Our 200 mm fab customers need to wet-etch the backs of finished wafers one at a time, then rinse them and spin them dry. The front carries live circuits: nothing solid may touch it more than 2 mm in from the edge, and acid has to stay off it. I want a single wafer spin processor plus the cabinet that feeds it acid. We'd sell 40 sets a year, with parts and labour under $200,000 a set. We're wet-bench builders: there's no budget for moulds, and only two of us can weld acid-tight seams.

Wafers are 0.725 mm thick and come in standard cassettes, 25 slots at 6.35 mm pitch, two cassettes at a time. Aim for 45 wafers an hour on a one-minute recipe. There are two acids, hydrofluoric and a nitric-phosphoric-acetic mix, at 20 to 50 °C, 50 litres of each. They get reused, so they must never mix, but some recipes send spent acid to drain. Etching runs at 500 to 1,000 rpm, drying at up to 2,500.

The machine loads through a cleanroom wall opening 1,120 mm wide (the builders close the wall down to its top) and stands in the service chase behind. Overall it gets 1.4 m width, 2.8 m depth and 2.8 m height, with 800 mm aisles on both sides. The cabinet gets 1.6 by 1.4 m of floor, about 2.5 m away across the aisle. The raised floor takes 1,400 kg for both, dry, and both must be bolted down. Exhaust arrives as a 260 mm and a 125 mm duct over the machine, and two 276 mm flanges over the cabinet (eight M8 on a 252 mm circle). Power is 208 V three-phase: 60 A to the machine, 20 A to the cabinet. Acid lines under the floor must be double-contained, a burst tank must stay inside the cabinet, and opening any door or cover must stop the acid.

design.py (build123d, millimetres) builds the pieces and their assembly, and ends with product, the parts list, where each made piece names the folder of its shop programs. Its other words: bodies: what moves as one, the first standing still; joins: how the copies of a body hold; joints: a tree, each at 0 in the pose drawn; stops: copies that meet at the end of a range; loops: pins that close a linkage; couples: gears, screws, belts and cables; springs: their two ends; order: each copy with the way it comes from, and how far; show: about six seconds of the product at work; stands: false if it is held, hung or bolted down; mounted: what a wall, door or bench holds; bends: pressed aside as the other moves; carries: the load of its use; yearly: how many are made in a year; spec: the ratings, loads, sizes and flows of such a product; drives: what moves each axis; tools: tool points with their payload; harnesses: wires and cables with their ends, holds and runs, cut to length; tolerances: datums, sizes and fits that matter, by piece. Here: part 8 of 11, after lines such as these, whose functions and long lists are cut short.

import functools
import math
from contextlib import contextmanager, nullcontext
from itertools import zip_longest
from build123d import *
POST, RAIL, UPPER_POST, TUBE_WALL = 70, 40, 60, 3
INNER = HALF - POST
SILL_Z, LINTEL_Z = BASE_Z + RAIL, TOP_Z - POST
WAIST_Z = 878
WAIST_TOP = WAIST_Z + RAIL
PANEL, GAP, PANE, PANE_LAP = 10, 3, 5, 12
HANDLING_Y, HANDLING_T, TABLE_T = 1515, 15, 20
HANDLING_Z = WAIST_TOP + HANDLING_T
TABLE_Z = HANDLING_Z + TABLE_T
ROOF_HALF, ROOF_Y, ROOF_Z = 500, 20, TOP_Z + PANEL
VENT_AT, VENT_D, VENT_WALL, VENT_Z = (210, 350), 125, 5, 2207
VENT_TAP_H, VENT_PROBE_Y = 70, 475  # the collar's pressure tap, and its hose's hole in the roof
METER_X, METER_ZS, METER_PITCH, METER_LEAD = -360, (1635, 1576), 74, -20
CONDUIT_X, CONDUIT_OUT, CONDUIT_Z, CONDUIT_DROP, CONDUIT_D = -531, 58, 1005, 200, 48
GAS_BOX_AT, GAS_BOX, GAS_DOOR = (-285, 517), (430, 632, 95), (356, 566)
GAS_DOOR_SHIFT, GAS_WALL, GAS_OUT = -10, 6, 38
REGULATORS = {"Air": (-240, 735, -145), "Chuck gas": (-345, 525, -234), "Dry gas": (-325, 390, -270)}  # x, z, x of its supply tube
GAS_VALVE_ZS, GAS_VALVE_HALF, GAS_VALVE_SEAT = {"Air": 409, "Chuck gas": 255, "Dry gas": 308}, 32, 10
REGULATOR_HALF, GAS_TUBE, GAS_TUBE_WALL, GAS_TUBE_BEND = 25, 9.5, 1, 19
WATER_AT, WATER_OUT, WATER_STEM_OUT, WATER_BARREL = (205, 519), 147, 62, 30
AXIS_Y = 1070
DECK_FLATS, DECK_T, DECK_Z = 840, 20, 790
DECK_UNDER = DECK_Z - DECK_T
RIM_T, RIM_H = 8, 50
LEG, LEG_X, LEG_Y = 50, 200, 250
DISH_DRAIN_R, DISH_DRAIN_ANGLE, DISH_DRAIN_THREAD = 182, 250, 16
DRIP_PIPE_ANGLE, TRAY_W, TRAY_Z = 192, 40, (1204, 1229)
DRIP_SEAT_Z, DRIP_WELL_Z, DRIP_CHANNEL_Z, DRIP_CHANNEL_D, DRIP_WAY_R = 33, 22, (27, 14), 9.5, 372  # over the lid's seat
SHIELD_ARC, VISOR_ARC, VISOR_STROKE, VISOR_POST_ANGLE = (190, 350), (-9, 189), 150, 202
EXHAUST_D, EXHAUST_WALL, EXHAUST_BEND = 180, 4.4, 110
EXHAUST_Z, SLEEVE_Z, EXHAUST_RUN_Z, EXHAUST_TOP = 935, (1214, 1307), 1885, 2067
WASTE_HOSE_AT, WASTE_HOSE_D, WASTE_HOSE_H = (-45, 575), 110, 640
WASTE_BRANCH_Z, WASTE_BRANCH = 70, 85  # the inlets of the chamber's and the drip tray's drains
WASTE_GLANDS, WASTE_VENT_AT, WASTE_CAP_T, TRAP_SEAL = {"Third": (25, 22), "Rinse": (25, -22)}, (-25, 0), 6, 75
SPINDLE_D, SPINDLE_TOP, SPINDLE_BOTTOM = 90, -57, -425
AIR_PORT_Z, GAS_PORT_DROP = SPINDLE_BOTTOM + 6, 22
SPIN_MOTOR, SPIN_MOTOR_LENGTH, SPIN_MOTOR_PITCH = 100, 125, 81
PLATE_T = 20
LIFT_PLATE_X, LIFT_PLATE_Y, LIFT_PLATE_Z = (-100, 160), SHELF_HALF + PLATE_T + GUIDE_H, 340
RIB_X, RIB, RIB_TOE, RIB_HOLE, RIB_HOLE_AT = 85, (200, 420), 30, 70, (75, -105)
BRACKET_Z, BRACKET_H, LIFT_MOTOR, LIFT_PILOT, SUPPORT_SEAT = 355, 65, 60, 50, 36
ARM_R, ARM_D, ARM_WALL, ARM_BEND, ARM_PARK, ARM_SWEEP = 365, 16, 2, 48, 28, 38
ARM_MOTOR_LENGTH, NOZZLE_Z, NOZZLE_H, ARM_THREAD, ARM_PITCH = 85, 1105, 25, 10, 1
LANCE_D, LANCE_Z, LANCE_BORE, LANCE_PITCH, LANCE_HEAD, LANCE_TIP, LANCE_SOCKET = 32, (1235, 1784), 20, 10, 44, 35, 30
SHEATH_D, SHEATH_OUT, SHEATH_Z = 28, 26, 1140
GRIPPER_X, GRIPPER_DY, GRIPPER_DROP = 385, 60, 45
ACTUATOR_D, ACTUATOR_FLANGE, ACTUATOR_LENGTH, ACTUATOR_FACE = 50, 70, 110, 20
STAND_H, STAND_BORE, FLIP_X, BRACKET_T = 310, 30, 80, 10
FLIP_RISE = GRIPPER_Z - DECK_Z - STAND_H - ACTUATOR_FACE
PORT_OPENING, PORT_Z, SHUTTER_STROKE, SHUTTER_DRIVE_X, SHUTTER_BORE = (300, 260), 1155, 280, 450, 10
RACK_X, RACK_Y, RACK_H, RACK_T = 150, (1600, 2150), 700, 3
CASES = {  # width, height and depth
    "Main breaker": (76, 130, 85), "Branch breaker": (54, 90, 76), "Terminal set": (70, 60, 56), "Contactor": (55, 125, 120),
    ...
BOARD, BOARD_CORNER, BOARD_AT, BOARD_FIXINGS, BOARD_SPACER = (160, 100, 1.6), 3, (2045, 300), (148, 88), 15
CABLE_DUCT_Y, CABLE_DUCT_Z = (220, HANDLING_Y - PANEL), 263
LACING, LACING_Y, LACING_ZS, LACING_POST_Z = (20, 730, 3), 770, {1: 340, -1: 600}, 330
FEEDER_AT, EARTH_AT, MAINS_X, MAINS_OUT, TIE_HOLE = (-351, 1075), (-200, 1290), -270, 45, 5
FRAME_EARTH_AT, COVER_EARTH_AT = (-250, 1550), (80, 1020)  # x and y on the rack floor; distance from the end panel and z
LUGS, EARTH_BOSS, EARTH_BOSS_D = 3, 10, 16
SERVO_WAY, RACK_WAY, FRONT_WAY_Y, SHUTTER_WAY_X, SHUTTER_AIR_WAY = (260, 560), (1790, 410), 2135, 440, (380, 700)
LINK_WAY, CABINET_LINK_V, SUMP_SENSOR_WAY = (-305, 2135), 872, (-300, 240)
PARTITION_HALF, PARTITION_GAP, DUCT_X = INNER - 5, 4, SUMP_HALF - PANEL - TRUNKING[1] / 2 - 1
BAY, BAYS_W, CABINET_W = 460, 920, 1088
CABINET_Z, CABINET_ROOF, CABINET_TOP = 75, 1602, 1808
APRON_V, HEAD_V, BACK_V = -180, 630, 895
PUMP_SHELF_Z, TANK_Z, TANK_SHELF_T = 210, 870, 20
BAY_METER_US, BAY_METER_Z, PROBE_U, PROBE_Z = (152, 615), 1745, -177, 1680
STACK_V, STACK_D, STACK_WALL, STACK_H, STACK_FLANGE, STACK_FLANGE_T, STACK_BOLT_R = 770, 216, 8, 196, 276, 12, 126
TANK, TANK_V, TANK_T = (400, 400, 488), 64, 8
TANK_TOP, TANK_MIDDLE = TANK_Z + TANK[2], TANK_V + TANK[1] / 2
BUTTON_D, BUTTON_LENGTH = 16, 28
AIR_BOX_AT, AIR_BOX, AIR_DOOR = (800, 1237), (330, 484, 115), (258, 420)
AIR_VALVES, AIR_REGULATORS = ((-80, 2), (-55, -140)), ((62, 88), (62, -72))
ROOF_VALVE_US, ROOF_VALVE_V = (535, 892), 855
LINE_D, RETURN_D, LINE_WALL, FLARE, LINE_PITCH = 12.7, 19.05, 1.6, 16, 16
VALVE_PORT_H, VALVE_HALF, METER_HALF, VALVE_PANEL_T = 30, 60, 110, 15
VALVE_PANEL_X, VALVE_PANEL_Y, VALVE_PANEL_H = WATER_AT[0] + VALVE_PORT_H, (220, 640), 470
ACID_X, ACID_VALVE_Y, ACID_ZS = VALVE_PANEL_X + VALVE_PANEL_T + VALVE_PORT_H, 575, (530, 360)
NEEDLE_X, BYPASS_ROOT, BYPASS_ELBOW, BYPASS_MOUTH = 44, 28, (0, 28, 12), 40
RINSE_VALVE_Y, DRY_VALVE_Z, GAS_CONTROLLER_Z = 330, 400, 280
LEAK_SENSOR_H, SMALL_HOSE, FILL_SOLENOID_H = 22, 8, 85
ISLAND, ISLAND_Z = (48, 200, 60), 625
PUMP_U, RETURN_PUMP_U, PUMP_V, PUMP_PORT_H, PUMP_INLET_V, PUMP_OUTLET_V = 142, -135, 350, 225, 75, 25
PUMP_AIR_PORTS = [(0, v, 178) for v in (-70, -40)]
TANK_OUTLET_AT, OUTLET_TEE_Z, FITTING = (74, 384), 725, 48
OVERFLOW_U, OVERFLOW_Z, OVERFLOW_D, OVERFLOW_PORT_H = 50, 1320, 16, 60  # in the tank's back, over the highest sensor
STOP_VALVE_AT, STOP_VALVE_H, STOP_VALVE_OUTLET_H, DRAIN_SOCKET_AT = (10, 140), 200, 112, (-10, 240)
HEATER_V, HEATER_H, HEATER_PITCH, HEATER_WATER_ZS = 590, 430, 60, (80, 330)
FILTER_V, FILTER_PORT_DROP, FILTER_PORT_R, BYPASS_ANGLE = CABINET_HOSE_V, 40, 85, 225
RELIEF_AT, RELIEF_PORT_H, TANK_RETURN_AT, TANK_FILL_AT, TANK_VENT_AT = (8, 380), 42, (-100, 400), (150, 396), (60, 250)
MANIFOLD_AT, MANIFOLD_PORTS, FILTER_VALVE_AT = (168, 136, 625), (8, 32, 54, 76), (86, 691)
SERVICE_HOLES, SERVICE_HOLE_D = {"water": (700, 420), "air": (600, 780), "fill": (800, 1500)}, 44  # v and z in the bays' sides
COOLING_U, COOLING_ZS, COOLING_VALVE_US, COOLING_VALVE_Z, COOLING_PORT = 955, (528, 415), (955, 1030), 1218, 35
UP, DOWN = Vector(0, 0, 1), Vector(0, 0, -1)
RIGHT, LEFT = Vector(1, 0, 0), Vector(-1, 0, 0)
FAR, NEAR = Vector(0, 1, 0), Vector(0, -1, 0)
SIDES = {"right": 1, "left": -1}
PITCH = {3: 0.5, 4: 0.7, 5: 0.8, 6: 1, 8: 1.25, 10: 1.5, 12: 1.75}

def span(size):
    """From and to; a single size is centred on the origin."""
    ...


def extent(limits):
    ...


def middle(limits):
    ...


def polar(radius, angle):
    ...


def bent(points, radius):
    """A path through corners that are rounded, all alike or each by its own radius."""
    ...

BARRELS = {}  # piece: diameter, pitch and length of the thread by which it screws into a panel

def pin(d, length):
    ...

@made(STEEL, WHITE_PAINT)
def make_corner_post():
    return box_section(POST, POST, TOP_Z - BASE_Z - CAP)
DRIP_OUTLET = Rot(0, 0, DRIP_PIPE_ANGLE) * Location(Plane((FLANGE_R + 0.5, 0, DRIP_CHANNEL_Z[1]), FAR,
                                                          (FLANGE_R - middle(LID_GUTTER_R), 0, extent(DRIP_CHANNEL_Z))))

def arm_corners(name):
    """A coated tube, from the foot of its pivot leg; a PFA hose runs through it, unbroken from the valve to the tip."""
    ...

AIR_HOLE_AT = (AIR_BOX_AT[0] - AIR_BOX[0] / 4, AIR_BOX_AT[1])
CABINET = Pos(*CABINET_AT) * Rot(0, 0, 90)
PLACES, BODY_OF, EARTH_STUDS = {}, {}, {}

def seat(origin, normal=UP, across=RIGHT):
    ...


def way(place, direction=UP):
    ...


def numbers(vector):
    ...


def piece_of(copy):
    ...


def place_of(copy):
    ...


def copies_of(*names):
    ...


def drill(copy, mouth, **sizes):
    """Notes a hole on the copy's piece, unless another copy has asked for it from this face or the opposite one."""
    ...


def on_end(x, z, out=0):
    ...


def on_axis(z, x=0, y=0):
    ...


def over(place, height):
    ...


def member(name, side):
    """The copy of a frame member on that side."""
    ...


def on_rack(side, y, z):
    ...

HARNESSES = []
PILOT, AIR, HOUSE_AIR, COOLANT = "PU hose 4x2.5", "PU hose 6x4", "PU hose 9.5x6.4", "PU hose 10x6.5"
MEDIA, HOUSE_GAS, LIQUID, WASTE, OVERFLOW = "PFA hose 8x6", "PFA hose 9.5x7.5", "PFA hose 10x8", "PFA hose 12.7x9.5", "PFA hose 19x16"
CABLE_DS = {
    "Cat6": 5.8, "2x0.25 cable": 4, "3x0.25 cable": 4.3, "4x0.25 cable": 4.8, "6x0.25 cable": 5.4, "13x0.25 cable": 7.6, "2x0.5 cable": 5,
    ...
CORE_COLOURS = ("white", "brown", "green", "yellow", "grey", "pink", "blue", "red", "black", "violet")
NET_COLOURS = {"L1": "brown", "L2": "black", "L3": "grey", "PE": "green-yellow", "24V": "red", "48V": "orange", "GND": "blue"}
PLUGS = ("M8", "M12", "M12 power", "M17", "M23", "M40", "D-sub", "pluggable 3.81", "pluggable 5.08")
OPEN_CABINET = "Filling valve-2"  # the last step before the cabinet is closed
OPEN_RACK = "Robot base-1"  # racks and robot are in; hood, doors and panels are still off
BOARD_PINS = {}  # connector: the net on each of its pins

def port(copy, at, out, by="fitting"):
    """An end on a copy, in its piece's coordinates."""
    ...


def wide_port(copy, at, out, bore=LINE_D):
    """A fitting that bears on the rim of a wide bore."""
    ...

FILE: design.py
def behind(copy, by="spring"):
    """The end on the back of a panel unit's barrel."""
    length = BARRELS[piece_of(copy)][2] if piece_of(copy) in BARRELS else BUTTON_LENGTH
    return port(copy, DOWN * length, DOWN, by) | {"pitch": 3}


def terminal(copy, edge, x=0, depth=30, by="ferrule", pitch=6):
    """An end on the top (edge 1) or bottom (-1) of a rack unit, so far from its back."""
    end = port(copy, (x, edge * CASES[piece_of(copy)][1] / 2, depth), FAR * edge, by) | {"row": numbers(way(place_of(copy), RIGHT))}
    return end | ({"pitch": pitch} if by == "ferrule" else {"fitted_in_place": True})


def board_plug(ref):
    return {"board": "Interlock board-1", "ref": ref, "out": numbers(LEFT), "fitted_in_place": True, "keyed": "coding pins"}


def earth_lug(name, out, layer=0):
    place = place_of(EARTH_STUDS[name])
    return {"on": EARTH_STUDS[name], "by": "ring M6", "at": numbers(over(place, EARTH_BOSS + LUGS * layer / 2).position),
            "out": numbers(out), "row": numbers(way(place))}


def to_building(x, y, axes=Pos()):
    return {"by": "open", "at": numbers((axes * Pos(x, y, 10)).position), "out": numbers(UP)}


def fork(at, along, axes=Pos()):
    return {"at": numbers((axes * Pos(at)).position), "along": numbers(way(axes, along))}


def tied(copy, at, along, axes=Pos()):
    return {"tie": copy, **fork(at, along, axes)}


def laced(copy, at, along, normal, d, wall, axes=Pos()):
    """A tie through two holes, round a bundle of that diameter which lies on a face at that point."""
    face = axes * seat(at, normal, along)
    for y in span(max(d, 2 * TIE_HOLE + 2)):
        drill(copy, face * Pos(0, y), d=TIE_HOLE, depth=wall)
    return tied(copy, UP * (d / 2 + 0.5), RIGHT, face)


def stuck(copy, at, along, axes=Pos()):
    return {"by": "tape", "on": copy, **fork(at, along, axes)}


def cable(kind, a, b, nets="", amps=0.1, of=""):
    """A hose or cable between two ends, or one wire of that size for each net; a net's leading dot stands for the name of its circuit."""
    return kind, a, b, [of + "_" + net[1:] if net[0] == "." else net for net in nets.split()], amps


def core_amps(net, amps):
    """The earth carries nothing, and an encoder's cores 0.2 A at most."""
    return 0 if net == "PE" else min(amps, 0.2) if net.endswith(("_5V", "_DP", "_DN")) else amps


def harness(name, runs, cables, axes=Pos(), **more):
    """A run lists ends, holds and the points between them, and may end in its cover, its duct or "dressed".
    Pins are taken in turn; a twin ferrule takes two wires."""
    entry, labels, pins = {"name": name, "ends": {}, "holds": {}, "runs": [], "wires": [], "cables": [], **more}, {}, {}
    lengths = iter(FREE_LENGTHS.get(name, ()))
    for run in runs:
        via, style = [], {}
        for stop in run:
            if isinstance(stop, str):
                style |= {"dressed": True} if stop == "dressed" else {"in" if stop in BODY_OF else "cover": stop}
            elif isinstance(stop, dict):
                group = "ends" if "out" in stop else "holds"
                label = labels.setdefault(id(stop), f"{group[0]}{len(entry[group]) + 1}")
                entry[group][label] = stop
                via += [label, 0]
            else:
                via.append(numbers((axes * Pos(stop)).position))
        entry["runs"].append({"via": [next(lengths, 0) if stop == 0 else stop for stop in via[:-1]], **style})

    def pin(end, net):
        taken = pins.setdefault(labels[id(end)], [])
        if end.get("by") == "ring M6":
            return "1"
        if end.get("by") != "ferrule" or [net] not in taken:
            taken.append([])
        number = taken.index([] if [] in taken else [net])
        taken[number].append(net)
        return str(number + 1)

    for kind, a, b, nets, amps in cables:
        start, finish = labels[id(a)], labels[id(b)]
        cores = [[net, pin(a, net), pin(b, net), NET_COLOURS.get(net.split("_")[-1], CORE_COLOURS[k % 10]), core_amps(net, amps)]
                 for k, net in enumerate(nets)]
        if "mm2" in kind:
            entry["wires"] += [[net, f"{start}.{first}", f"{finish}.{second}", f"{kind} {colour}", load]
                               for net, first, second, colour, load in cores]
        else:
            d = CABLE_DS.get(kind) or float(kind.split()[-1].partition("x")[0])
            entry["cables"].append({"d": d, "from": start, "to": finish,
                                    **({"kind": kind, "cores": cores} if cores else {"kind": f"{kind} white", "colour": "white"})})
    for label, taken in pins.items():
        end = entry["ends"][label]
        if "ref" in end:
            BOARD_PINS[end["ref"]] = [nets[0] for nets in taken]
        elif end["by"] in PLUGS:
            end["by"] += f" {next(n for n in (9, 15, 25, 37, 50) if n >= len(taken)) if end['by'] == 'D-sub' else len(taken)}"
    HARNESSES.append(entry)


def hose(name, kind, *run, axes=Pos(), **more):
    harness(name, [run], [cable(kind, run[0], run[-1])], axes, **more)


def link(name, kind, nets, amps, *run, of="", **more):
    """One cable, or wires side by side that are dressed along the points."""
    harness(name, [(*run, "dressed") if "mm2" in kind else run], [cable(kind, run[0], run[-1], nets, amps, of)], **more)


def regulator_port(number, hand):
    return port(f"Regulator-{number}", (hand * (REGULATOR_HALF - 5), 0, GAS_OUT - PANEL), RIGHT * hand)


def gas_valve_port(number, along, seated=0):
    return port(f"Gas valve-{number}", along * (GAS_VALVE_HALF - seated) + UP * (GAS_OUT - PANEL), along)


def house_line(name, kind, number, after):
    """A hose from the floor straight up to a shut-off valve."""
    inlet = gas_valve_port(number, NEAR)
    hose(name, kind, to_building(*inlet["at"][:2]), inlet, after=after)


def valve_port(copy, hand):
    return port(copy, (hand * VALVE_HALF, 0, VALVE_PORT_H), RIGHT * hand)


def island_port(number):
    return port("Valve island-1", (0, 18 * number - 70, ISLAND[2]), UP)


def gripped(copy, at):
    """A hold where a piece closes round a hose that runs along its z."""
    return {"by": copy, **fork(at, UP, place_of(copy))}


def spout(copy, at, arm):
    """A hose is pressed through the tip that holds it, and cut off flush."""
    return port(copy, at, UP) | {"on": arm, "drawn": copy}


def arm_hose(name, arm, *run):
    """A hose from its valve to an arm's foot, and on unbroken through the arm to the tip."""
    tip, foot = (copy for copy in copies_of("Nozzle") if BODY_OF[copy] == arm.lower())
    entry, end = gripped(foot, UP * NOZZLE_H / 2), spout(tip, UP * (NOZZLE_H - 5), f"{arm}-1")
    path = bent(arm_corners(arm), ARM_BEND)
    bends = [(place_of(f"{arm}-1") * Pos(edge @ (k / 4))).position for edge in path.order_edges().filter_by(GeomType.CIRCLE) for k in range(5)]
    harness(name, [[*run, entry], [entry, *bends, end]], [cable(MEDIA, run[0], end)])


def lay_process_hoses():
    x, z = GAS_BOX_AT[0] + GAS_BOX[0] / 4, GAS_BOX_AT[1]
    water, dry, *acids = copies_of("Dispense valve", "Acid valve")
    riser = REGULATORS["Chuck gas"][2], -GAS_OUT - GAS_TUBE - 0.75
    for number, gas in enumerate(REGULATORS, 1):
        house_line(f"{gas} inlet", HOUSE_GAS, number, "@gas box")
    hose("Air supply", HOUSE_AIR, regulator_port(1, -1), (-325, -35, 700), (-280, -30, 630), (x - 5, -40, z + 55), (x, -15, z + 13), (x, 40, z + 13),
         stuck("End panel-1", (-40, PANEL + 5.25, 560), RIGHT), (200, 160, 630), *[stuck("Valve panel-1", (242, y, 635.5), FAR) for y in (300, 600)],
         port("Valve island-1", (-ISLAND[0] / 2, 70, 28), LEFT), after="@gas box")
    hose("Chuck gas supply", HOUSE_GAS, regulator_port(2, -1), (-435, -40, 495), (-390, -45, 468), stuck("Chuck gas tube-1", (*riser, 480), RIGHT),
         (x - 6, -15, z - 5), (x - 6, 40, z - 5),
         stuck("End panel-1", (-110, PANEL + 5.25, 370), DOWN), (0, 90, 270), (150, 170, 275), valve_port("Gas controller-1", -1), after="@gas box")
    hose("Dry gas supply", HOUSE_GAS, regulator_port(3, -1), (-415, -40, 355), (-370, -45, 330), stuck("Chuck gas tube-1", (*riser, 358), RIGHT),
         (x + 10, -55, z - 65), (x + 10, -15, z - 9),
         (x + 10, 40, z - 9), stuck("End panel-1", (-80, PANEL + 5.25, 400), DOWN), (20, 90, 315), (150, 190, 350),
         port(dry, (-VALVE_HALF, 0, VALVE_PORT_H - 2.5), LEFT), after="@gas box")
    arm_hose("Rinse water", "Rinse arm", valve_port(water, 1), (190, 540, 519), (70, 720, 519),
             laced("Lift guard-1", (-120, 790, 519), LEFT, NEAR, 8, PANE), (-250, 790, 540))
    arm_hose("Dry gas", "Dry arm", valve_port(dry, 1), (180, 540, 400), (30, 690, 450))
    hose("Chuck gas", MEDIA, valve_port("Gas controller-1", 1), (150, 700, 270), (120, 790, 300),
         laced("Lift guard-1", (120, 795, 380), UP, FAR, 8, PANE), (90, 890, 480),
         port("Gas feed cap-1", (*polar(18, 300), -GAS_PORT_DROP), polar(1, 300)))
    x, y = polar(DISH_DRAIN_R, DISH_DRAIN_ANGLE)
    hose("Chamber drain", WASTE, port("Chamber floor-1", (x, y - DISH_DRAIN_THREAD / 4, 0), DOWN), (x, AXIS_Y + y - 10, 420), (x + 8, 810, 275),
         port("Waste hose-1", (0, WASTE_BRANCH, WASTE_BRANCH_Z + 1), FAR))  # it falls all the way
    x, y = polar(DRIP_WAY_R, DRIP_PIPE_ANGLE)
    drill("Process deck-1", on_axis(DECK_Z, x, y), d=20, depth=DECK_T)
    hose("Drip tray drain", WASTE, wide_port("Chamber lid-1", DRIP_OUTLET.position, way(DRIP_OUTLET), DRIP_CHANNEL_D),
         *[(x, AXIS_Y + y, z) for z in (970, 800, 750, 520)],
         (-320, 800, 340), (-240, 600, 250), port("Waste hose-1", (-WASTE_BRANCH, 0, WASTE_BRANCH_Z + 1), LEFT))
    tap = LEFT * EXHAUST_D / 2 + UP * 70
    drill("Exhaust neck-1", place_of("Exhaust neck-1") * seat(tap, LEFT, UP), d=SMALL_HOSE, depth=EXHAUST_WALL + 1, tap=SMALL_HOSE, pitch=1)
    hose("Waste vent", MEDIA, port("Waste hose-1", (*WASTE_VENT_AT, WASTE_HOSE_H + WASTE_CAP_T + FLARE), UP), (-70, 577, 1040), (0, 610, 1115),
         port("Exhaust neck-1", tap, LEFT))
    holder = {"by": "Conduit holder-1", "at": numbers(over(place_of("Conduit holder-1"), SHEATH_OUT).position), "along": numbers(UP)}
    valves = [valve_port(valve, 1) for valve in acids]
    tips = [spout("Lance-1", (0, y, LANCE_TIP - 3), "Chemical arm-1") for y in span(LANCE_PITCH)]
    below = stuck("Lift guard-1", (120, 775, 440), LEFT)
    above = gripped("Lance-1", UP * (extent(LANCE_Z) - LANCE_SOCKET / 2))
    harness("Acid hoses", [[valves[0], below], [valves[1], below],
                           [below, stuck("Lift guard-1", (-150, 775, 440), LEFT), (-360, 700, 520), (-375, 620, 780), holder, (-362, 635, 1650),
                            (-260, 880, 1960), above, "conduit 22"],
                           *[[above, tip] for tip in tips]], [cable(MEDIA, *ends) for ends in zip(valves, tips)])

    for k, (name, valve, union) in enumerate(zip(("First", "Second"), acids, copies_of("Return union")[::-1])):
        z = place_of(union).position.Z
        rise = [(310, 560, 470), (320, 470, 490), (315, 430, 560), (260, 430, 760)] if k else [(280, 570, 680), (230, 500, 830)]
        hose(f"{name} acid circulation", MEDIA, port(valve, (0, VALVE_HALF, VALVE_PORT_H), FAR), *rise,
             stuck("Rinse gutter line-1", Vector(WASTE_HOSE_AT) + WASTE_GLANDS["Rinse"] + (0, -14, z), LEFT), (-100, 550, z),
             port(union, Vector(BYPASS_ELBOW) + UP * BYPASS_MOUTH, UP))
    pilot = (0, 0, 102)
    for k, (name, valve) in enumerate(zip(("Second acid", "First acid"), acids[::-1])):
        hose(f"{name} pilot", PILOT, island_port(k), (390, 740, 540 + 30 * k), (410, 620, ACID_ZS[1 - k]), port(valve, pilot, UP))
    for k, (name, valve, z) in enumerate((("Dry gas", dry, DRY_VALVE_Z), ("Rinse", water, WATER_AT[1]))):
        hose(f"{name} pilot", PILOT, island_port(2 + k), (335, 770, 591 + 18 * k), (250, 690, 591 + 18 * k), (100, 520, z + 60), (70, 380, z),
             port(valve, pilot, UP))
    for k, (name, drop) in enumerate((("Visor up", VISOR_STROKE + 65), ("Visor down", 44), ("Visor lock release", 20))):
        z = 640 + 14 * k
        hose(name, PILOT, island_port(5 + k), (330, 860, z), (270, 900, z), stuck("Deck leg-3", (LEG_X, 848, z), LEFT),
             stuck("Deck leg-1", (-LEG_X, 848, z), LEFT),
             port("Visor cylinder-1", (23.5, 0, -drop), RIGHT))
    hose("Locking rod air", PILOT, island_port(4), (345, 880, 627), (280, 990, 630), (140, 1020, 612),
         port("Spindle housing-1", (SPINDLE_D / 2, 0, AIR_PORT_Z), RIGHT), after="Valve island-1")
    hose("Exhaust probe", AIR, port("Exhaust riser-1", (0, -EXHAUST_D / 2, METER_ZS[0] - SLEEVE_Z[1]), NEAR), (100, 330, METER_ZS[0]),
         (-300, 140, METER_ZS[0]),
         port("Exhaust meter-1", (0, 0, 0), DOWN))
    tap, hole = FAR * VENT_D / 2 + UP * VENT_TAP_H, Vector(VENT_AT[0], VENT_PROBE_Y, ROOF_Z)
    drill("Vent collar-1", place_of("Vent collar-1") * seat(tap, FAR, UP), d=5, depth=VENT_WALL + 1, tap=5, pitch=PITCH[5])
    drill("Roof-1", Pos(hole), d=8, depth=PANEL)
    hose("Vent probe", AIR, port("Vent collar-1", tap, FAR), hole + UP * PANEL, hole + DOWN * 2 * PANEL, (230, 400, 1780), (60, 220, METER_ZS[1]),
         (-300, 120, METER_ZS[1]), port("Exhaust meter-2", (0, 0, 0), DOWN))


def lay_bay_hoses(number):
    """Points are u from the bay's middle, v and z."""
    name, centre = ("First", "Second")[number], BAY * (number + 0.5)
    axes, (water_v, water_z), column = CABINET * Pos(centre, 0), SERVICE_HOLES["water"], BAYS_W - centre

    def own(piece):
        return f"{piece}-{number + 1}"

    def lay_hose(what, kind, *run):
        hose(f"{name} {what}", kind, *run, axes=axes, after=OPEN_CABINET)

    u, z = -GAS_OUT - centre, AIR_BOX_AT[1] + AIR_REGULATORS[number][1]
    house_line(f"{name} air inlet", HOUSE_AIR, 4 + number, OPEN_CABINET)
    lay_hose("regulator air", HOUSE_AIR, gas_valve_port(4 + number, FAR, GAS_VALVE_SEAT), regulator_port(4 + number, -1))
    v, pass_z = AIR_HOLE_AT[0], AIR_HOLE_AT[1] + span(20)[1 - number]
    onward = [(-BAY / 2 + shift, *SERVICE_HOLES["air"]) for shift in (-50, 50)] if number else [(-60, 560, 810)]
    lay_hose("pump air", HOUSE_AIR, regulator_port(4 + number, 1), (u - 10, 662, (z + pass_z) / 2 + span(30)[1 - number]), (u - 25, 690, pass_z),
             (-centre - 15, v, pass_z),
             (40 - centre, v, pass_z), (130 + 60 * number - centre, 640, 1050), (150 + 80 * number - centre, 620, 860), *onward, (130, 260, 820),
             port(own("Air manifold"), (0, 0, 112), UP))
    for k, height in enumerate(MANIFOLD_PORTS):
        pump, (_, v, _) = f"Bellows pump-{2 * number + 2 - k // 2}", PUMP_AIR_PORTS[k % 2]
        lay_hose(f"stroke air {k + 1}", AIR, port(own("Air manifold"), (-45, 0, height), LEFT),
                 ((60, 50, 40, 40)[k], 190, MANIFOLD_AT[2] + height - 20),
                 ((PUMP_U - 30, RETURN_PUMP_U + 30)[k // 2], PUMP_V + v - 15, 520), port(pump, PUMP_AIR_PORTS[k % 2], UP))

    valve, u, shift = own("Cooling valve"), COOLING_VALVE_US[number] - centre, span(16)[number]
    entry = COOLING_U - centre + shift

    def walls(rise):
        return [(u, water_v + shift, water_z + rise) for u in (column + 50, column - 40, *([] if number else (BAY / 2 + 50, BAY / 2 - 30)))]

    lay_hose("cooling inlet", COOLANT, to_building(entry, BACK_V + 110, axes), (entry, BACK_V + 100, COOLING_ZS[0] - 70),
             (entry, BACK_V, COOLING_ZS[0]), (entry, 800, COOLING_ZS[0]),
             (u, 200, 850), port(valve, (0, -11, -COOLING_PORT), NEAR))
    lay_hose("cooling feed", COOLANT, port(valve, (0, 11, -COOLING_PORT), FAR), (u, 160, 1330), (u + 20, 300, 1200),
             (column + 110, 620 + shift, 560), *walls(-8), (PUMP_U + 10, 745, 350), port(own("Heat exchanger"), (0, 76, HEATER_WATER_ZS[0]), FAR))
    lay_hose("cooling return", COOLANT, port(own("Heat exchanger"), (0, 76, HEATER_WATER_ZS[1]), FAR), (PUMP_U + 5, 745, 495), *walls(8)[::-1],
             (column + 100, 770 - shift, 420),
             (entry, BACK_V - 30, COOLING_ZS[1]), (entry, BACK_V + 10, COOLING_ZS[1]), (entry, BACK_V + 70, COOLING_ZS[1] - 70),
             to_building(entry, BACK_V + 75, axes))

    valve, reach = own("Filter drain valve"), FITTING + 10
    lay_hose("filter drain", MEDIA, port(own("Chemical filter"), (0, 0, -190), DOWN), (100, 730, 600), (-40, 640, 640), (-180, 300, 810),
             port(valve, (0, reach, VALVE_PORT_H), FAR))
    lay_hose("filter waste", MEDIA, port(valve, (0, -reach, VALVE_PORT_H), NEAR), (-175, 95, 400), (-110, 130, 260),
             port(own("Stop valve"), (-18, 0, 30), LEFT))
    wall, spill = f"{name} tank wall-1", Vector(OVERFLOW_U, TANK[1] / 2, OVERFLOW_Z - TANK_Z)
    drill(wall, place_of(wall) * seat(spill, FAR), d=OVERFLOW_D, depth=TANK_T)
    lay_hose("tank overflow", OVERFLOW, wide_port(wall, spill, FAR, OVERFLOW_D), (OVERFLOW_U, 590, 1200), (45, 590, 850), (35, 500, 560),
             (40, 300, 490), (125, 150, 360), wide_port(own("Stop valve"), (26, 0, OVERFLOW_PORT_H), RIGHT, OVERFLOW_D))
    lay_hose("bypass line", WASTE,
             wide_port(own("Chemical filter"), (*polar(FILTER_PORT_R, BYPASS_ANGLE), -FILTER_PORT_DROP), polar(1, BYPASS_ANGLE)),
             (RELIEF_AT[0], 635, 890), (RELIEF_AT[0], 600, 1280), wide_port(own("Relief valve"), (0, FITTING, RELIEF_PORT_H), FAR))
    lay_hose("lift line", WASTE, wide_port(f"Bellows pump-{2 * number + 1}", (0, PUMP_OUTLET_V, PUMP_PORT_H), UP), (RETURN_PUMP_U, 390, 620),
             *[(TANK_RETURN_AT[0], v, z) for v, z in ((570, 820), (570, TANK_TOP), (480, TANK_TOP + 110))],
             wide_port(own("Tank lid"), (*TANK_RETURN_AT, TANK_T), UP))
    lay_hose("tank drain line", WASTE, wide_port(own("Outlet valve"), (0, -FITTING, OUTLET_TEE_Z - TANK_Z), NEAR), (25, 170, 660),
             wide_port(own("Stop valve"), UP * STOP_VALVE_H, UP))
    lay_hose("waste line", WASTE, wide_port(own("Stop valve"), (0, FITTING, STOP_VALVE_OUTLET_H), FAR), (0, 520, 275),
             wide_port(own("Drain socket"), DOWN * BARRELS["Drain socket"][2], DOWN))
    u = ROOF_VALVE_US[number] - centre
    onward = [(u - 10, 780, 1490)] if number else [(BAY / 2 + shift, *SERVICE_HOLES["fill"]) for shift in (25, -35)]
    lay_hose("filling hose", LIQUID, port(own("Filling valve"), (0, 0, -14), DOWN), *onward, (TANK_FILL_AT[0], 600, 1400),
             port(own("Fill solenoid"), (0, FITTING, VALVE_PORT_H), FAR))
    lay_hose("stack probe", AIR, port(own("Stack"), (-STACK_D / 2, 0, PROBE_Z - CABINET_ROOF), LEFT), (PROBE_U, 720, PROBE_Z),
             (PROBE_U, HEAD_V + 20, PROBE_Z),
             (PROBE_U, HEAD_V - 40, PROBE_Z), (BAY_METER_US[number] - centre, 150, BAY_METER_Z), port(f"Exhaust meter-{3 + number}", (0, 0, 0), DOWN))


PHASES, SWITCH, STOP_LOOP, SERVO = ".L1 .L2 .L3", "24V GND .OUT", ".A1 .A2 .B1 .B2", ".U .V .W .BRAKE .5V GND .DP .DN"
ENCODER, CABINET_STOP = ".5V GND .DP .DN", STOP_LOOP + " .RUN1 .RUN2"
CABINET_BUS, LEFT_DUCT = ".DP .DN .READY GND", ("Cable duct-2", "dressed")


def on_plate(y, z, out=30, side=-1):
    return side * (RACK_X + out), y, z


def on_plate_tie(y, z, along, d, side=-1):
    return laced(member("Rack plate", side), on_plate(y, z, 0, side), along, RIGHT * side, d, RACK_T)


def on_floor_tie(x, y, along, d):
    return laced("Rack floor-1", (x, y, SILL_Z + RACK_T), along, UP, d, RACK_T)


def on_partition(x, z, along, d):
    """Nothing pierces the partition for it."""
    return stuck("Partition-1", (x, HANDLING_Y + d / 2 + 0.5, z), along)


def potted(x, z, d, along=FAR, inset=PANEL / 2):
    """A bundle passes the partition by a close hole of its own, and is sealed into it with neutral silicone."""
    drill("Partition-1", on_end(x, z, PANEL - HANDLING_Y), d=d, depth=PANEL)
    return {"by": "glue", "on": "Partition-1", **fork((x, HANDLING_Y - inset, z), along)}


def on_rim_tie(side, y, d):
    return laced("Deck rim-1", (side * (DECK_FLATS / 2 + RIM_T + 0.1), y, DECK_UNDER - 8), UP, RIGHT * side, d, RIM_T)


def on_bar_tie(side, y, d):
    return tied(f"Lacing bar-{2 if side > 0 else 3}", (side * (LEG_X + LEG / 2 + LACING[2] + d / 2 + 0.5), y, LACING_ZS[side]), NEAR)


def in_duct(side, lane, d):
    x, z = side * DUCT_X, CABLE_DUCT_Z + 27 * lane
    return [*[(x, y, z) for y in (CABLE_DUCT_Y[0] - 10, middle(CABLE_DUCT_Y))], potted(x, z, d, inset=0)]


def on_lintel(side, y, lane=0, off=4):
    return stuck(member("Lintel", side), (side * (INNER - off), y, LINTEL_Z + 8 + 14 * lane), NEAR)


def on_post(side, z, lane=0):
    return stuck(member("Corner post", side), (side * (INNER - (6 if z > 1700 else 8)), 46 - 20 * lane, z), DOWN)


def lay_handling_hoses():
    for (label, side), number in zip(SIDES.items(), (1, 2)):
        bracket, arm, z = f"Flip bracket-{number}", f"Gripper arm-{number}", 690 + 10 * side
        table = place_of(bracket)
        drill(bracket, table * Pos(42, -side * 18, BRACKET_T), d=TIE_HOLE, depth=BRACKET_T)
        across = [] if side > 0 else [(240, 890, z), stuck("Deck leg-3", (LEG_X - 10, 848, z + 15), LEFT),
                                      stuck("Deck leg-1", (10 - LEG_X, 848, z + 15), LEFT), (-270, 990, 670)]
        hose(f"{label.capitalize()} finger air", PILOT, port("Valve island-1", (ISLAND[0] / 2, z - ISLAND_Z, 38), RIGHT), *across,
             (side * 400, 1010, 700), on_rim_tie(side, 1040, 4),
             (side * 435, 1035, 1100), (side * 425, 1090, 1135), tied(bracket, (42, -side * 28, BRACKET_T / 2), RIGHT, table),
             (side * 455, 1260, 1170),
             tied(arm, (220, 0, FLIP_RISE + 12.5), RIGHT, table), port(f"Finger actuator case-{number}", (-17, 0, -12), LEFT))
        valve = port("Valve island-1", (ISLAND[0] / 2, 12 * side - 50, 28), RIGHT) | {"row": numbers(RIGHT), "pitch": 12}
        cylinder = port(f"Shutter cylinder-{number}", (0, side * (SHUTTER_STROKE / 2 + 75), 14), FAR * side) | {"row": numbers(RIGHT), "pitch": 12}
        (x, z), hole = SHUTTER_AIR_WAY, Pos(side * SHUTTER_WAY_X, FRONT_WAY_Y)
        pierce_table(hole, 12)
        across = [] if side > 0 else [(x - 20, 1560, 800), on_partition(250, 855, LEFT, 7), on_partition(-350, 855, LEFT, 7)]
        rail = [stuck(member("Waist rail", side), (side * (INNER - 5), y, WAIST_Z + 12), FAR) for y in (1700, 2020)]
        harness(f"{label.capitalize()} shutter air",
                [[valve, (330, 1200, z - 60 + 8 * side), potted(x, z - 8 * side, 10), *across, *rail,
                  over(hole, WAIST_TOP).position, over(hole, TABLE_Z).position,
                  cylinder]], [cable(PILOT, valve, cylinder)] * 2)
    width, height, depth = CASES["Vacuum valve"]
    inlet = port("Vacuum valve-1", (0, -height / 2, depth / 2), NEAR)
    drill("Rack floor-1", Pos(*inlet["at"][:2], SILL_Z + RACK_T), d=12, depth=RACK_T)
    hose("House vacuum", AIR, to_building(*inlet["at"][:2]), inlet, after=OPEN_RACK)
    hose("Blade vacuum", AIR, port("Vacuum valve-1", (-width / 2, 0, depth / 2), LEFT), (175, 1585, 295), (120, 1570, 310), (60, 1700, 390),
         port("Robot base-1", (50, 30, -420), DOWN), after=OPEN_RACK)
    x, z = SHUTTER_AIR_WAY
    jet = (x, z - 30 - SILL_Z - PANEL, PANEL)  # clean dry air keeps the racks at a higher pressure than the exhausted wet side
    drill("Partition-1", place_of("Partition-1") * Pos(jet), d=5, depth=PANEL, tap=5, pitch=PITCH[5])
    hose("Rack purge", PILOT, port("Valve island-1", (ISLAND[0] / 2, 0, 28), RIGHT), (345, 1200, z - 50), port("Partition-1", jet, UP))


def pierce_table(place, d):
    for copy, z, depth in (("Load table-1", TABLE_Z, TABLE_T), ("Handling deck-1", HANDLING_Z, HANDLING_T)):
        drill(copy, over(place, z), d=d, depth=depth)

def wire_mains():
    supply, earth = to_building(CONDUIT_X + 16, -CONDUIT_OUT - 25), earth_lug("Power box", UP)
    breaker = terminal("Main breaker-1", 1, 0, 43, pitch=22)
    split = fork((MAINS_X, -45, 1190), UP)
    conduit = [(CONDUIT_X + x, y - CONDUIT_OUT, z) for x, y, z in ((8, 2, 150), (0, 30, 300), (0, 30, 560), (0, 0, 790), (0, 0, CONDUIT_Z - 25),
                                                                   (25, 0, CONDUIT_Z), (150, 0, CONDUIT_Z))]
    harness("Mains", [[supply, *conduit, (MAINS_X - 10, -48, 1080), split, "twisted"],
                      [split, (MAINS_X, -45, 1385), (MAINS_X - 40, -45, 1420), breaker],
                      [split, (MAINS_X + 25, -50, 1320), (MAINS_X + 55, -25, 1350), earth]],
            [cable("16 mm2 600 V", supply, breaker, PHASES, 25, "MAINS"), cable("16 mm2 600 V", supply, earth, "PE")])
    x, z = FEEDER_AT
    breaker, earth, rail = terminal("Main breaker-1", -1, 0, 43, pitch=22), earth_lug("Power box", DOWN, 1), terminal("Terminal set-1", 1, pitch=14)
    split, floor = fork((x, -45, 1165), DOWN), on_floor_tie(-380, 1680, FAR, 20)
    post = [tied("Lacing bar-1", (15 - INNER, POST + 3, height), DOWN) for height in (900, 450)]
    for tie in post:
        drill("Lacing bar-1", seat((7 - INNER, POST - 8, tie["at"][2]), FAR), d=TIE_HOLE, depth=LACING[2])
    trip, relay, duct = terminal("Main breaker-1", -1, 0, 18), terminal("Safety relay-1", -1, 0, 75), in_duct(-1, -1, 20)
    harness("Feeder", [[breaker, split], [earth, (-220, -12, 1205), (x + 45, -16, 1200), split],
                       [split, (x, -25, z + 10), (x, 20, z), (-430, 72, 1010), *post, "grey sleeve"],
                       [post[1], (-430, 110, 260), *duct, "grey sleeve", *LEFT_DUCT], [duct[-1], floor, "grey sleeve"],
                       [floor, (-330, 1760, 280), on_plate(1660, 420, 80), rail, "grey sleeve"],
                       [trip, split], [floor, (-360, 1800, 230), on_plate(2020, 400, 140), relay]],
            [cable("16 mm2 600 V", breaker, rail, PHASES, 25, "FEED"), cable("16 mm2 600 V", earth, rail, "PE"),
             cable("0.75 mm2 600 V", relay, trip, "TRIP GND", 0.5)])


def wire_earths():
    """The frame, the cover over the incoming mains and the steel doors are bonded to the protective earth."""
    x, y = -RACK_X - EARTH_BOSS - LUGS, FRAME_EARTH_AT[1]
    link("Frame earth", "16 mm2", "PE", 0, earth_lug("Rack plate", NEAR, 1), (x, y, 430), (x, y, SILL_Z + RACK_T + EARTH_BOSS + LUGS),
         earth_lug("Frame", RIGHT))
    straps = {f"{box} door": [earth_lug(f"{box} side", UP), earth_lug(f"{box} door", DOWN)] for box in ("Power box", "Heater box", "Control box")}
    for name, run in straps.items():
        harness(f"{name} earth", [run], [cable("6 mm2 flex", *run, "PE")])
    box, cover = earth_lug("Power box side", FAR, 1), earth_lug("Cable cover", UP)
    harness("Cable cover earth", [[box, (-200, -55, 1215), *[(MAINS_X + 14, -MAINS_OUT - 4, z) for z in (1165, 1130)], cover]],
            [cable("16 mm2", box, cover, "PE")])


def bridge(name, size, nets, amps, of, a, b, z, **more):
    """Wires from one terminal to another, led level at that height."""
    link(name, size, nets, amps, a, (*a["at"][:2], z), (*b["at"][:2], z), b, of=of, **more)


def wire_racks():
    feed, power = "16 mm2 600 V", "2.5 mm2 600 V"  # behind 60 A, and behind 16 A
    bridge("Drive feed", feed, PHASES, 9, "FEED", terminal("Terminal set-1", -1, -4, 40, pitch=11),
           terminal("Branch breaker-1", -1, 0, 50, pitch=18), 195)
    bridge("Control feed", feed, ".L1 .L2", 5, "FEED", terminal("Terminal set-1", -1, 0, 16, pitch=11),
           terminal("Branch breaker-2", -1, 0, 18, pitch=18), 190)
    link("Rack earth", "16 mm2", "PE", 0, terminal("Terminal set-1", -1, 28, 38), on_plate(1632, 215, 38), on_plate(1585, 215, 30),
         on_plate(1585, 320, 15), on_plate(1615, 365, 13), earth_lug("Rack plate", DOWN))
    link("Contactor feed", power, PHASES, 9, terminal("Branch breaker-1", 1, pitch=18), on_plate(1732, 620), on_plate(1822, 620),
         terminal("Contactor-1", 1, pitch=16), of="DRIVE")
    bridge("Control mains", power, ".L1 .L2", 5, "CONTROL", terminal("Branch breaker-2", 1, 0, 40, pitch=18), terminal("Terminal set-2", 1, 18, 40),
           375)
    bridge("Control supply mains", power, ".L1 .L2 PE", 3, "CONTROL", terminal("Terminal set-2", 1, -18, 20),
           terminal("Control supply-1", -1, 20, 20), 385)
    bridge("48 V", "2.5 mm2", "48V GND", 10, "", terminal("Drive supply-1", 1, 0, 65), terminal("Axis drive-1", -1, -60, 65), 630)
    bridge("24 V", "1 mm2", "24V GND", 5, "", terminal("Control supply-1", 1, 25, 20), terminal("Machine controller-1", -1, 70, 20), 640)
    bridge("Safety supply", "0.75 mm2", "24V GND", 0.6, "", terminal("Control supply-1", 1, -20, 20), terminal("Safety relay-1", 1, 0, 20), 612)
    bridge("Contactor coil", "0.75 mm2", "COIL GND", 0.4, "", terminal("Safety relay-1", 1, 0, 98), terminal("Contactor-1", 1, 0, 98), 608)

    (y, z), contactor, earth = RACK_WAY, terminal("Contactor-1", -1, 0, 80, pitch=8), terminal("Terminal set-2", 1, -10, 42)
    for side in SIDES.values():
        drill(member("Rack plate", side), on_rack(side, y, z), d=25, depth=RACK_T)
    near, far, upper = fork(on_plate(y, z, 40), RIGHT), fork(on_plate(y, z, 15, 1), RIGHT), on_plate_tie(1745, 550, UP, 12, 1)
    supply, loads = terminal("Drive supply-1", -1, 0, 80), [terminal(copy, -1, 0, 25)
                                                            for copy in copies_of("Servo drive")] + [terminal("Robot controller-1", 1, -120, 40)]
    harness("Drive mains", [[contactor, near], [earth, on_plate(1850, 385, 75), near], [supply, on_plate(1860, 410, 90), near], [near, far, "ties"],
                            [far, on_plate(1760, 470, 35, 1), upper],
                            [upper, loads[0], "ties"], [upper, loads[1], "ties"],
                            [far, on_plate(1800, 520, 60, 1), on_plate(1835, 555, 45, 1), loads[2], "ties"]],
            [cable(power, source, load, nets, 4, "SWITCHED") for load in (*loads, supply)
             for source, nets in ((contactor, PHASES), (earth, "PE"))])

    plug, split = board_plug("J1"), fork(on_plate(BOARD_AT[0], 385, 60), UP)
    supply, relay = terminal("Control supply-1", -1, -20, 105), terminal("Safety relay-1", -1, 0, 55)
    inputs = terminal("Machine controller-1", -1, -125, 55, "pluggable 3.81")
    harness("Interlock wiring", [[plug, split], [split, supply], [split, relay],
                                 [split, on_plate(2110, 440, 30), on_plate_tie(2132, 520, UP, 5), inputs]],
            [cable("0.5 mm2", plug, supply, "24V GND", 1.2), cable("0.5 mm2", plug, relay, "TEST PERMIT"),
             cable("0.25 mm2", plug, inputs, "DOOR_A8 DOOR_B8 EXHAUST_2 SUMP_OUT KEY", 0.01),
             cable("0.25 mm2", relay, inputs, "SAFE_24V", 0.01)],
            after=OPEN_RACK)

    sockets = [[terminal(copy, 1, x, depth, "RJ45") for depth in (60, 85)] for copy, x in
               (("Machine controller-1", 110), ("Axis drive-1", 0), ("Servo drive-1", 0), ("Servo drive-2", 0), ("Robot controller-1", -60))]
    ways = [[on_plate(1790, 885, 70)], [(-190, 1640, 885), (0, 1610, 870), (170, 1640, 880)], [on_plate(1745, 868, 72, 1)],
            [on_plate(1850, 865, 75, 1), on_plate(1915, 750, 60, 1)]]
    for k, points in enumerate(ways):
        link(f"Field bus {k + 1}", "Cat6", "", 0, sockets[k][1], *points, sockets[k + 1][0])
    motors, encoders = (" ".join(f".{core}{axis}" for axis in range(1, 5) for core in cores) for cores in ("UVW", ("DP", "DN")))
    link("Robot cable", "16x0.5 screened cable", motors + " .BRAKE GND PE", 1, terminal("Robot controller-1", -1, 60, 100, "D-sub"),
         (220, 2160, 185), (90, 2200, 175), on_floor_tie(0, 2060, NEAR, 11),
         (0, 1830, 220), port("Robot base-1", (0, 0, -420), DOWN, "M23"), of="ROBOT", after=OPEN_RACK)
    link("Robot signal cable", "14x0.34 screened cable", encoders + " .5V GND 24V GND .MAP", 0.2,
         terminal("Robot controller-1", -1, -40, 100, "D-sub"), on_floor_tie(250, 1760, NEAR, 9), (215, 1580, 170), (80, 1560, 180),
         (-40, 1680, 290), port("Robot base-1", (-50, 0, -420), DOWN, "M17"), of="ROBOT", after=OPEN_RACK)
    link("Vacuum valve cable", "6x0.25 cable", "24V GND .GRIP .RELEASE .HELD", 0.1, terminal("Robot controller-1", 1, -140, 130, "pluggable 3.81"),
         on_plate(1790, 570, 135, 1), on_plate(1700, 440, 60, 1), terminal("Vacuum valve-1", 1, 0, 30, "M12"), of="BLADE", after=OPEN_RACK)


def wire_cabinet_link():
    """The stop loop, the pumps' permit and the bus go under the raised floor to the chemical cabinet."""
    drill("Rack floor-1", Pos(*LINK_WAY, SILL_Z + RACK_T), d=20, depth=RACK_T)
    cabinet, split = to_building(*LINK_WAY), fork((*LINK_WAY, 420), UP)
    relay, bus = terminal("Safety relay-1", -1, 0, 20), terminal("Machine controller-1", -1, -125, 95, "pluggable 3.81")
    harness("Cabinet link", [[cabinet, (*LINK_WAY, SILL_Z), split, "grey sleeve"], [split, on_plate(2120, 425, 20), relay],
                             [split, on_plate(2150, 600, 135), bus]],
            [cable("6x0.25 cable", relay, cabinet, CABINET_STOP, of="CABINET_STOP"),
             cable("4x0.25 screened cable", bus, cabinet, CABINET_BUS, of="CABINET")], after=OPEN_RACK)


def wire_servos():
    """Each motor has a screened power cable, and a screened encoder cable beside it."""
    x, z = SERVO_WAY
    back = AXIS_Y + LIFT_PLATE_Y + PLATE_T

    def on_rib(side, y, z, along):
        return laced(member("Lift rib", -side), (side * (RIB_X + PLATE_T / 2), back + y, z), along, RIGHT * side, 12, PLATE_T)

    ends = (terminal("Servo drive-1", -1, 0, 110, "pluggable 5.08"),
            port("Spin motor case-1", (-SPIN_MOTOR / 2, -25, -35), LEFT, "M17") | {"exit": numbers(DOWN)})
    harness("Spin motor cable",
            [[ends[0], (x, 1600, z + 12), potted(x, z + 12, 16), (110, 1410, 580), (-70, 1390, 590), on_rib(-1, 100, 590, NEAR),
              on_rib(-1, 25, 490, DOWN), (-105, 1130, 340), ends[1]]],
            [cable("4x1 screened robot cable", *ends, ".U .V .W PE", 4.4, "SPIN"), cable("4x0.25 screened robot cable", *ends, ENCODER, of="SPIN")])
    ends = terminal("Servo drive-2", -1, 0, 110, "pluggable 5.08"), port("Lift motor case-1", (0, LIFT_MOTOR / 2, -60), FAR, "M17")
    harness("Lift motor cable",
            [[ends[0], (x, 1680, z - 15), potted(x, z - 12, 16), (130, 1320, 570), on_rib(1, 25, 490, DOWN), (115, 1260, 330), ends[1]]],
            [cable("6x0.75 screened cable", *ends, ".U .V .W PE .BRAKE GND", 2.8, "LIFT"), cable("4x0.25 screened cable", *ends, ENCODER, of="LIFT")])


def gripper_cables(side, start, drive):
    """The runs from a hold to a gripper's two actuators, and their cables from the drive."""
    label, first = ("RIGHT", 1) if side > 0 else ("LEFT", 3)
    tail, swing = ({"by": "M12", "at": [side * GRIPPER_X, AXIS_Y + GRIPPER_DY, 705], "out": numbers(out)} for out in (UP, DOWN))
    tail["mates"], swing["mates"] = f"{label.capitalize()} deck cables.e{3 + (side > 0)}", f"{label.capitalize()} swing lead.e2"
    link(f"{label.capitalize()} swing lead", "8x0.34 screened robot cable", SERVO, 1.5,
         port(f"Actuator case-{first}", DOWN * ACTUATOR_LENGTH, DOWN, "lead"), tail,
         of=f"{label}_SWING", after=OPEN_RACK)
    flip = port(f"Actuator case-{first + 1}", DOWN * ACTUATOR_LENGTH, DOWN, "M12") | {"exit": numbers(DOWN)}
    split = fork((side * (GRIPPER_X - 50) + 15, AXIS_Y + GRIPPER_DY + 15, 555 - 15 * side), UP if side > 0 else LEFT)
    runs = [[start, split], [split, swing], [split, on_rim_tie(side, 1075, 7), (side * 420, 1050, 950), flip]]
    return runs, [cable("8x0.34 screened robot cable", drive, end, SERVO, 1.5, f"{label}_{name}") for name, end in (("SWING", swing), ("FLIP", flip))]


def wire_deck():
    drive, inputs = terminal("Axis drive-1", -1, 20, 88, "D-sub"), terminal("Machine controller-1", -1, 120, 100, "pluggable 3.81")
    ties = [on_bar_tie(-1, y, d) for y, d in ((1460, 22), (1270, 22), (1040, 17), (782, 14))]
    runs, cables = gripper_cables(-1, ties[1], drive)
    split, wall = fork((-240, 1550, LACING_ZS[-1]), NEAR), potted(-240, LACING_ZS[-1], 24)
    lift = laced("Lift plate-1", (-45, AXIS_Y + LIFT_PLATE_Y + PLATE_T, 545), DOWN, FAR, 8, PLATE_T)
    limits = [port(copy, UP * 14, UP, "lead") for copy in copies_of("Limit switch")]
    visor, rinse = port("Visor cylinder-1", (0, 23.5, -150), FAR, "lead"), port("Arm motor case-1", (0, 28.5, -55), FAR, "M12")
    dry, chemical = port("Arm motor case-2", (-28.5, 0, -55), LEFT, "M12"), port("Chemical drive case-1", (0, 0, 0), DOWN, "M17")
    stepper = ".A1 .A2 .B1 .B2 " + SWITCH
    harness("Left deck cables",
            [[drive, split], [inputs, on_plate(1800, 625, 135), on_plate(1660, 570, 110), split], [split, wall, *ties, "ties"], *runs,
             [ties[1], (-170, 1250, 660), (-RIB_X, 1265, 665), lift], [lift, (-20, 1250, 440), limits[0]],
             [lift, (0, 1230, 510), (20, 1260, 610), limits[1]],
             [ties[2], visor], [ties[2], rinse], [ties[3], (-190, 715, 670), dry], [ties[3], chemical]],
            [*cables, cable("7x0.34 screened cable", drive, rinse, stepper, 2, "RINSE"),
             cable("7x0.34 screened cable", drive, dry, stepper, 2, "DRY"),
             cable("14x0.34 screened cable", drive, chemical, SERVO + " .U2 .V2 .W2 .DP2 .DN2", 2.2, "CHEMICAL"),
             cable("4x0.25 cable", inputs, visor, "24V GND .UP .DOWN", of="VISOR"),
             *[cable("3x0.25 cable", inputs, end, SWITCH, of=name) for name, end in zip(("LOW", "HIGH"), limits)]], after=OPEN_RACK)

    drive, inputs = terminal("Axis drive-1", -1, 45, 25, "D-sub"), terminal("Machine controller-1", 1, 100, 22, "D-sub")
    ties = [on_bar_tie(1, y, d) for y, d in ((1460, 19), (1250, 19), (980, 15), (782, 12))]
    runs, cables = gripper_cables(1, ties[1], drive)
    across = on_partition(-40, 600, RIGHT, 19)
    panel = laced("Valve panel-1", (VALVE_PANEL_X + VALVE_PANEL_T, 520, 290), NEAR, RIGHT, 12, VALVE_PANEL_T)
    island, gas = port("Valve island-1", (0, -ISLAND[1] / 2, 37), NEAR, "M23"), port("Gas controller-1", (-20, -19, 70), NEAR, "M12")
    meters = [port(copy, (0, 21, z), FAR, "lead") for copy, z in zip(copies_of("Flow meter"), (-30, 30))]
    relay, solenoids = terminal("Safety relay-1", 1, 0, 72), port("Valve island-1", (0, -ISLAND[1] / 2, 14), NEAR, "M8")
    harness("Right deck cables",
            [[drive, (-150, 1590, 570), across], [inputs, (-172, 1820, 885), (-165, 1600, 840), (-130, 1545, 660), across, "ties"],
             [across, (170, 1580, 440), potted(238, LACING_ZS[1], 22), *ties, panel, "ties"],
             [relay, on_plate(2040, 635, 130), on_plate(1950, 610, 160), on_plate(1700, 520, 140), (-130, 1555, 540), across],
             *runs, [ties[2], island], [ties[2], solenoids],
             [panel, (325, 420, 340), (310, 380, 450), meters[0]], [panel, meters[1]],
             [panel, (260, 250, 215), (240, 200, 190), (180, 260, 180), gas]],
            [*cables, cable("13x0.25 cable", inputs, island, " ".join(f".{k + 1}" for k in range(12)) + " GND", of="VALVE"),
             cable("2x0.5 cable", relay, solenoids, "SAFE_24V GND", 0.8),
             *[cable("4x0.25 screened cable", inputs, end, "24V GND .DP .DN", 0.2, name)
               for name, end in (("FLOW1", meters[0]), ("FLOW2", meters[1]), ("GAS", gas))]],
            after=OPEN_RACK)


def door_switches(side, plug, low):
    """The runs from a side's four switches to their holds on the lintel and to the low hold; both channels go through all doors in series."""
    first, holds, runs, cables = 0 if side > 0 else 4, [], [], []
    for k, copy in enumerate(copies_of("Door switch")[first:first + 4], first):
        end = port(copy, (0, -side * 9, 12), NEAR * side, "lead")
        if k % 4 == 3:  # on the racks' side: its cable goes through the partition with the bundle, and is then wired to the switch's terminals
            end |= {"by": "screw", "pitch": 3}
        holds.append(low if k % 4 == 3 else on_lintel(side, end["at"][1] - 70))
        runs.append([end, holds[-1]] if k % 4 < 3 else [end, *[on_partition(side * 450, z, DOWN, 5) for z in (780, 330)], low])
        contacts = " ".join(f".{channel}{n}" if n else "FUSED_24V" for channel in "AB" for n in (k, k + 1))
        cables.append(cable("4x0.25 cable", plug, end, contacts, 0.02, "DOOR"))
    return holds[2::-1], runs, cables
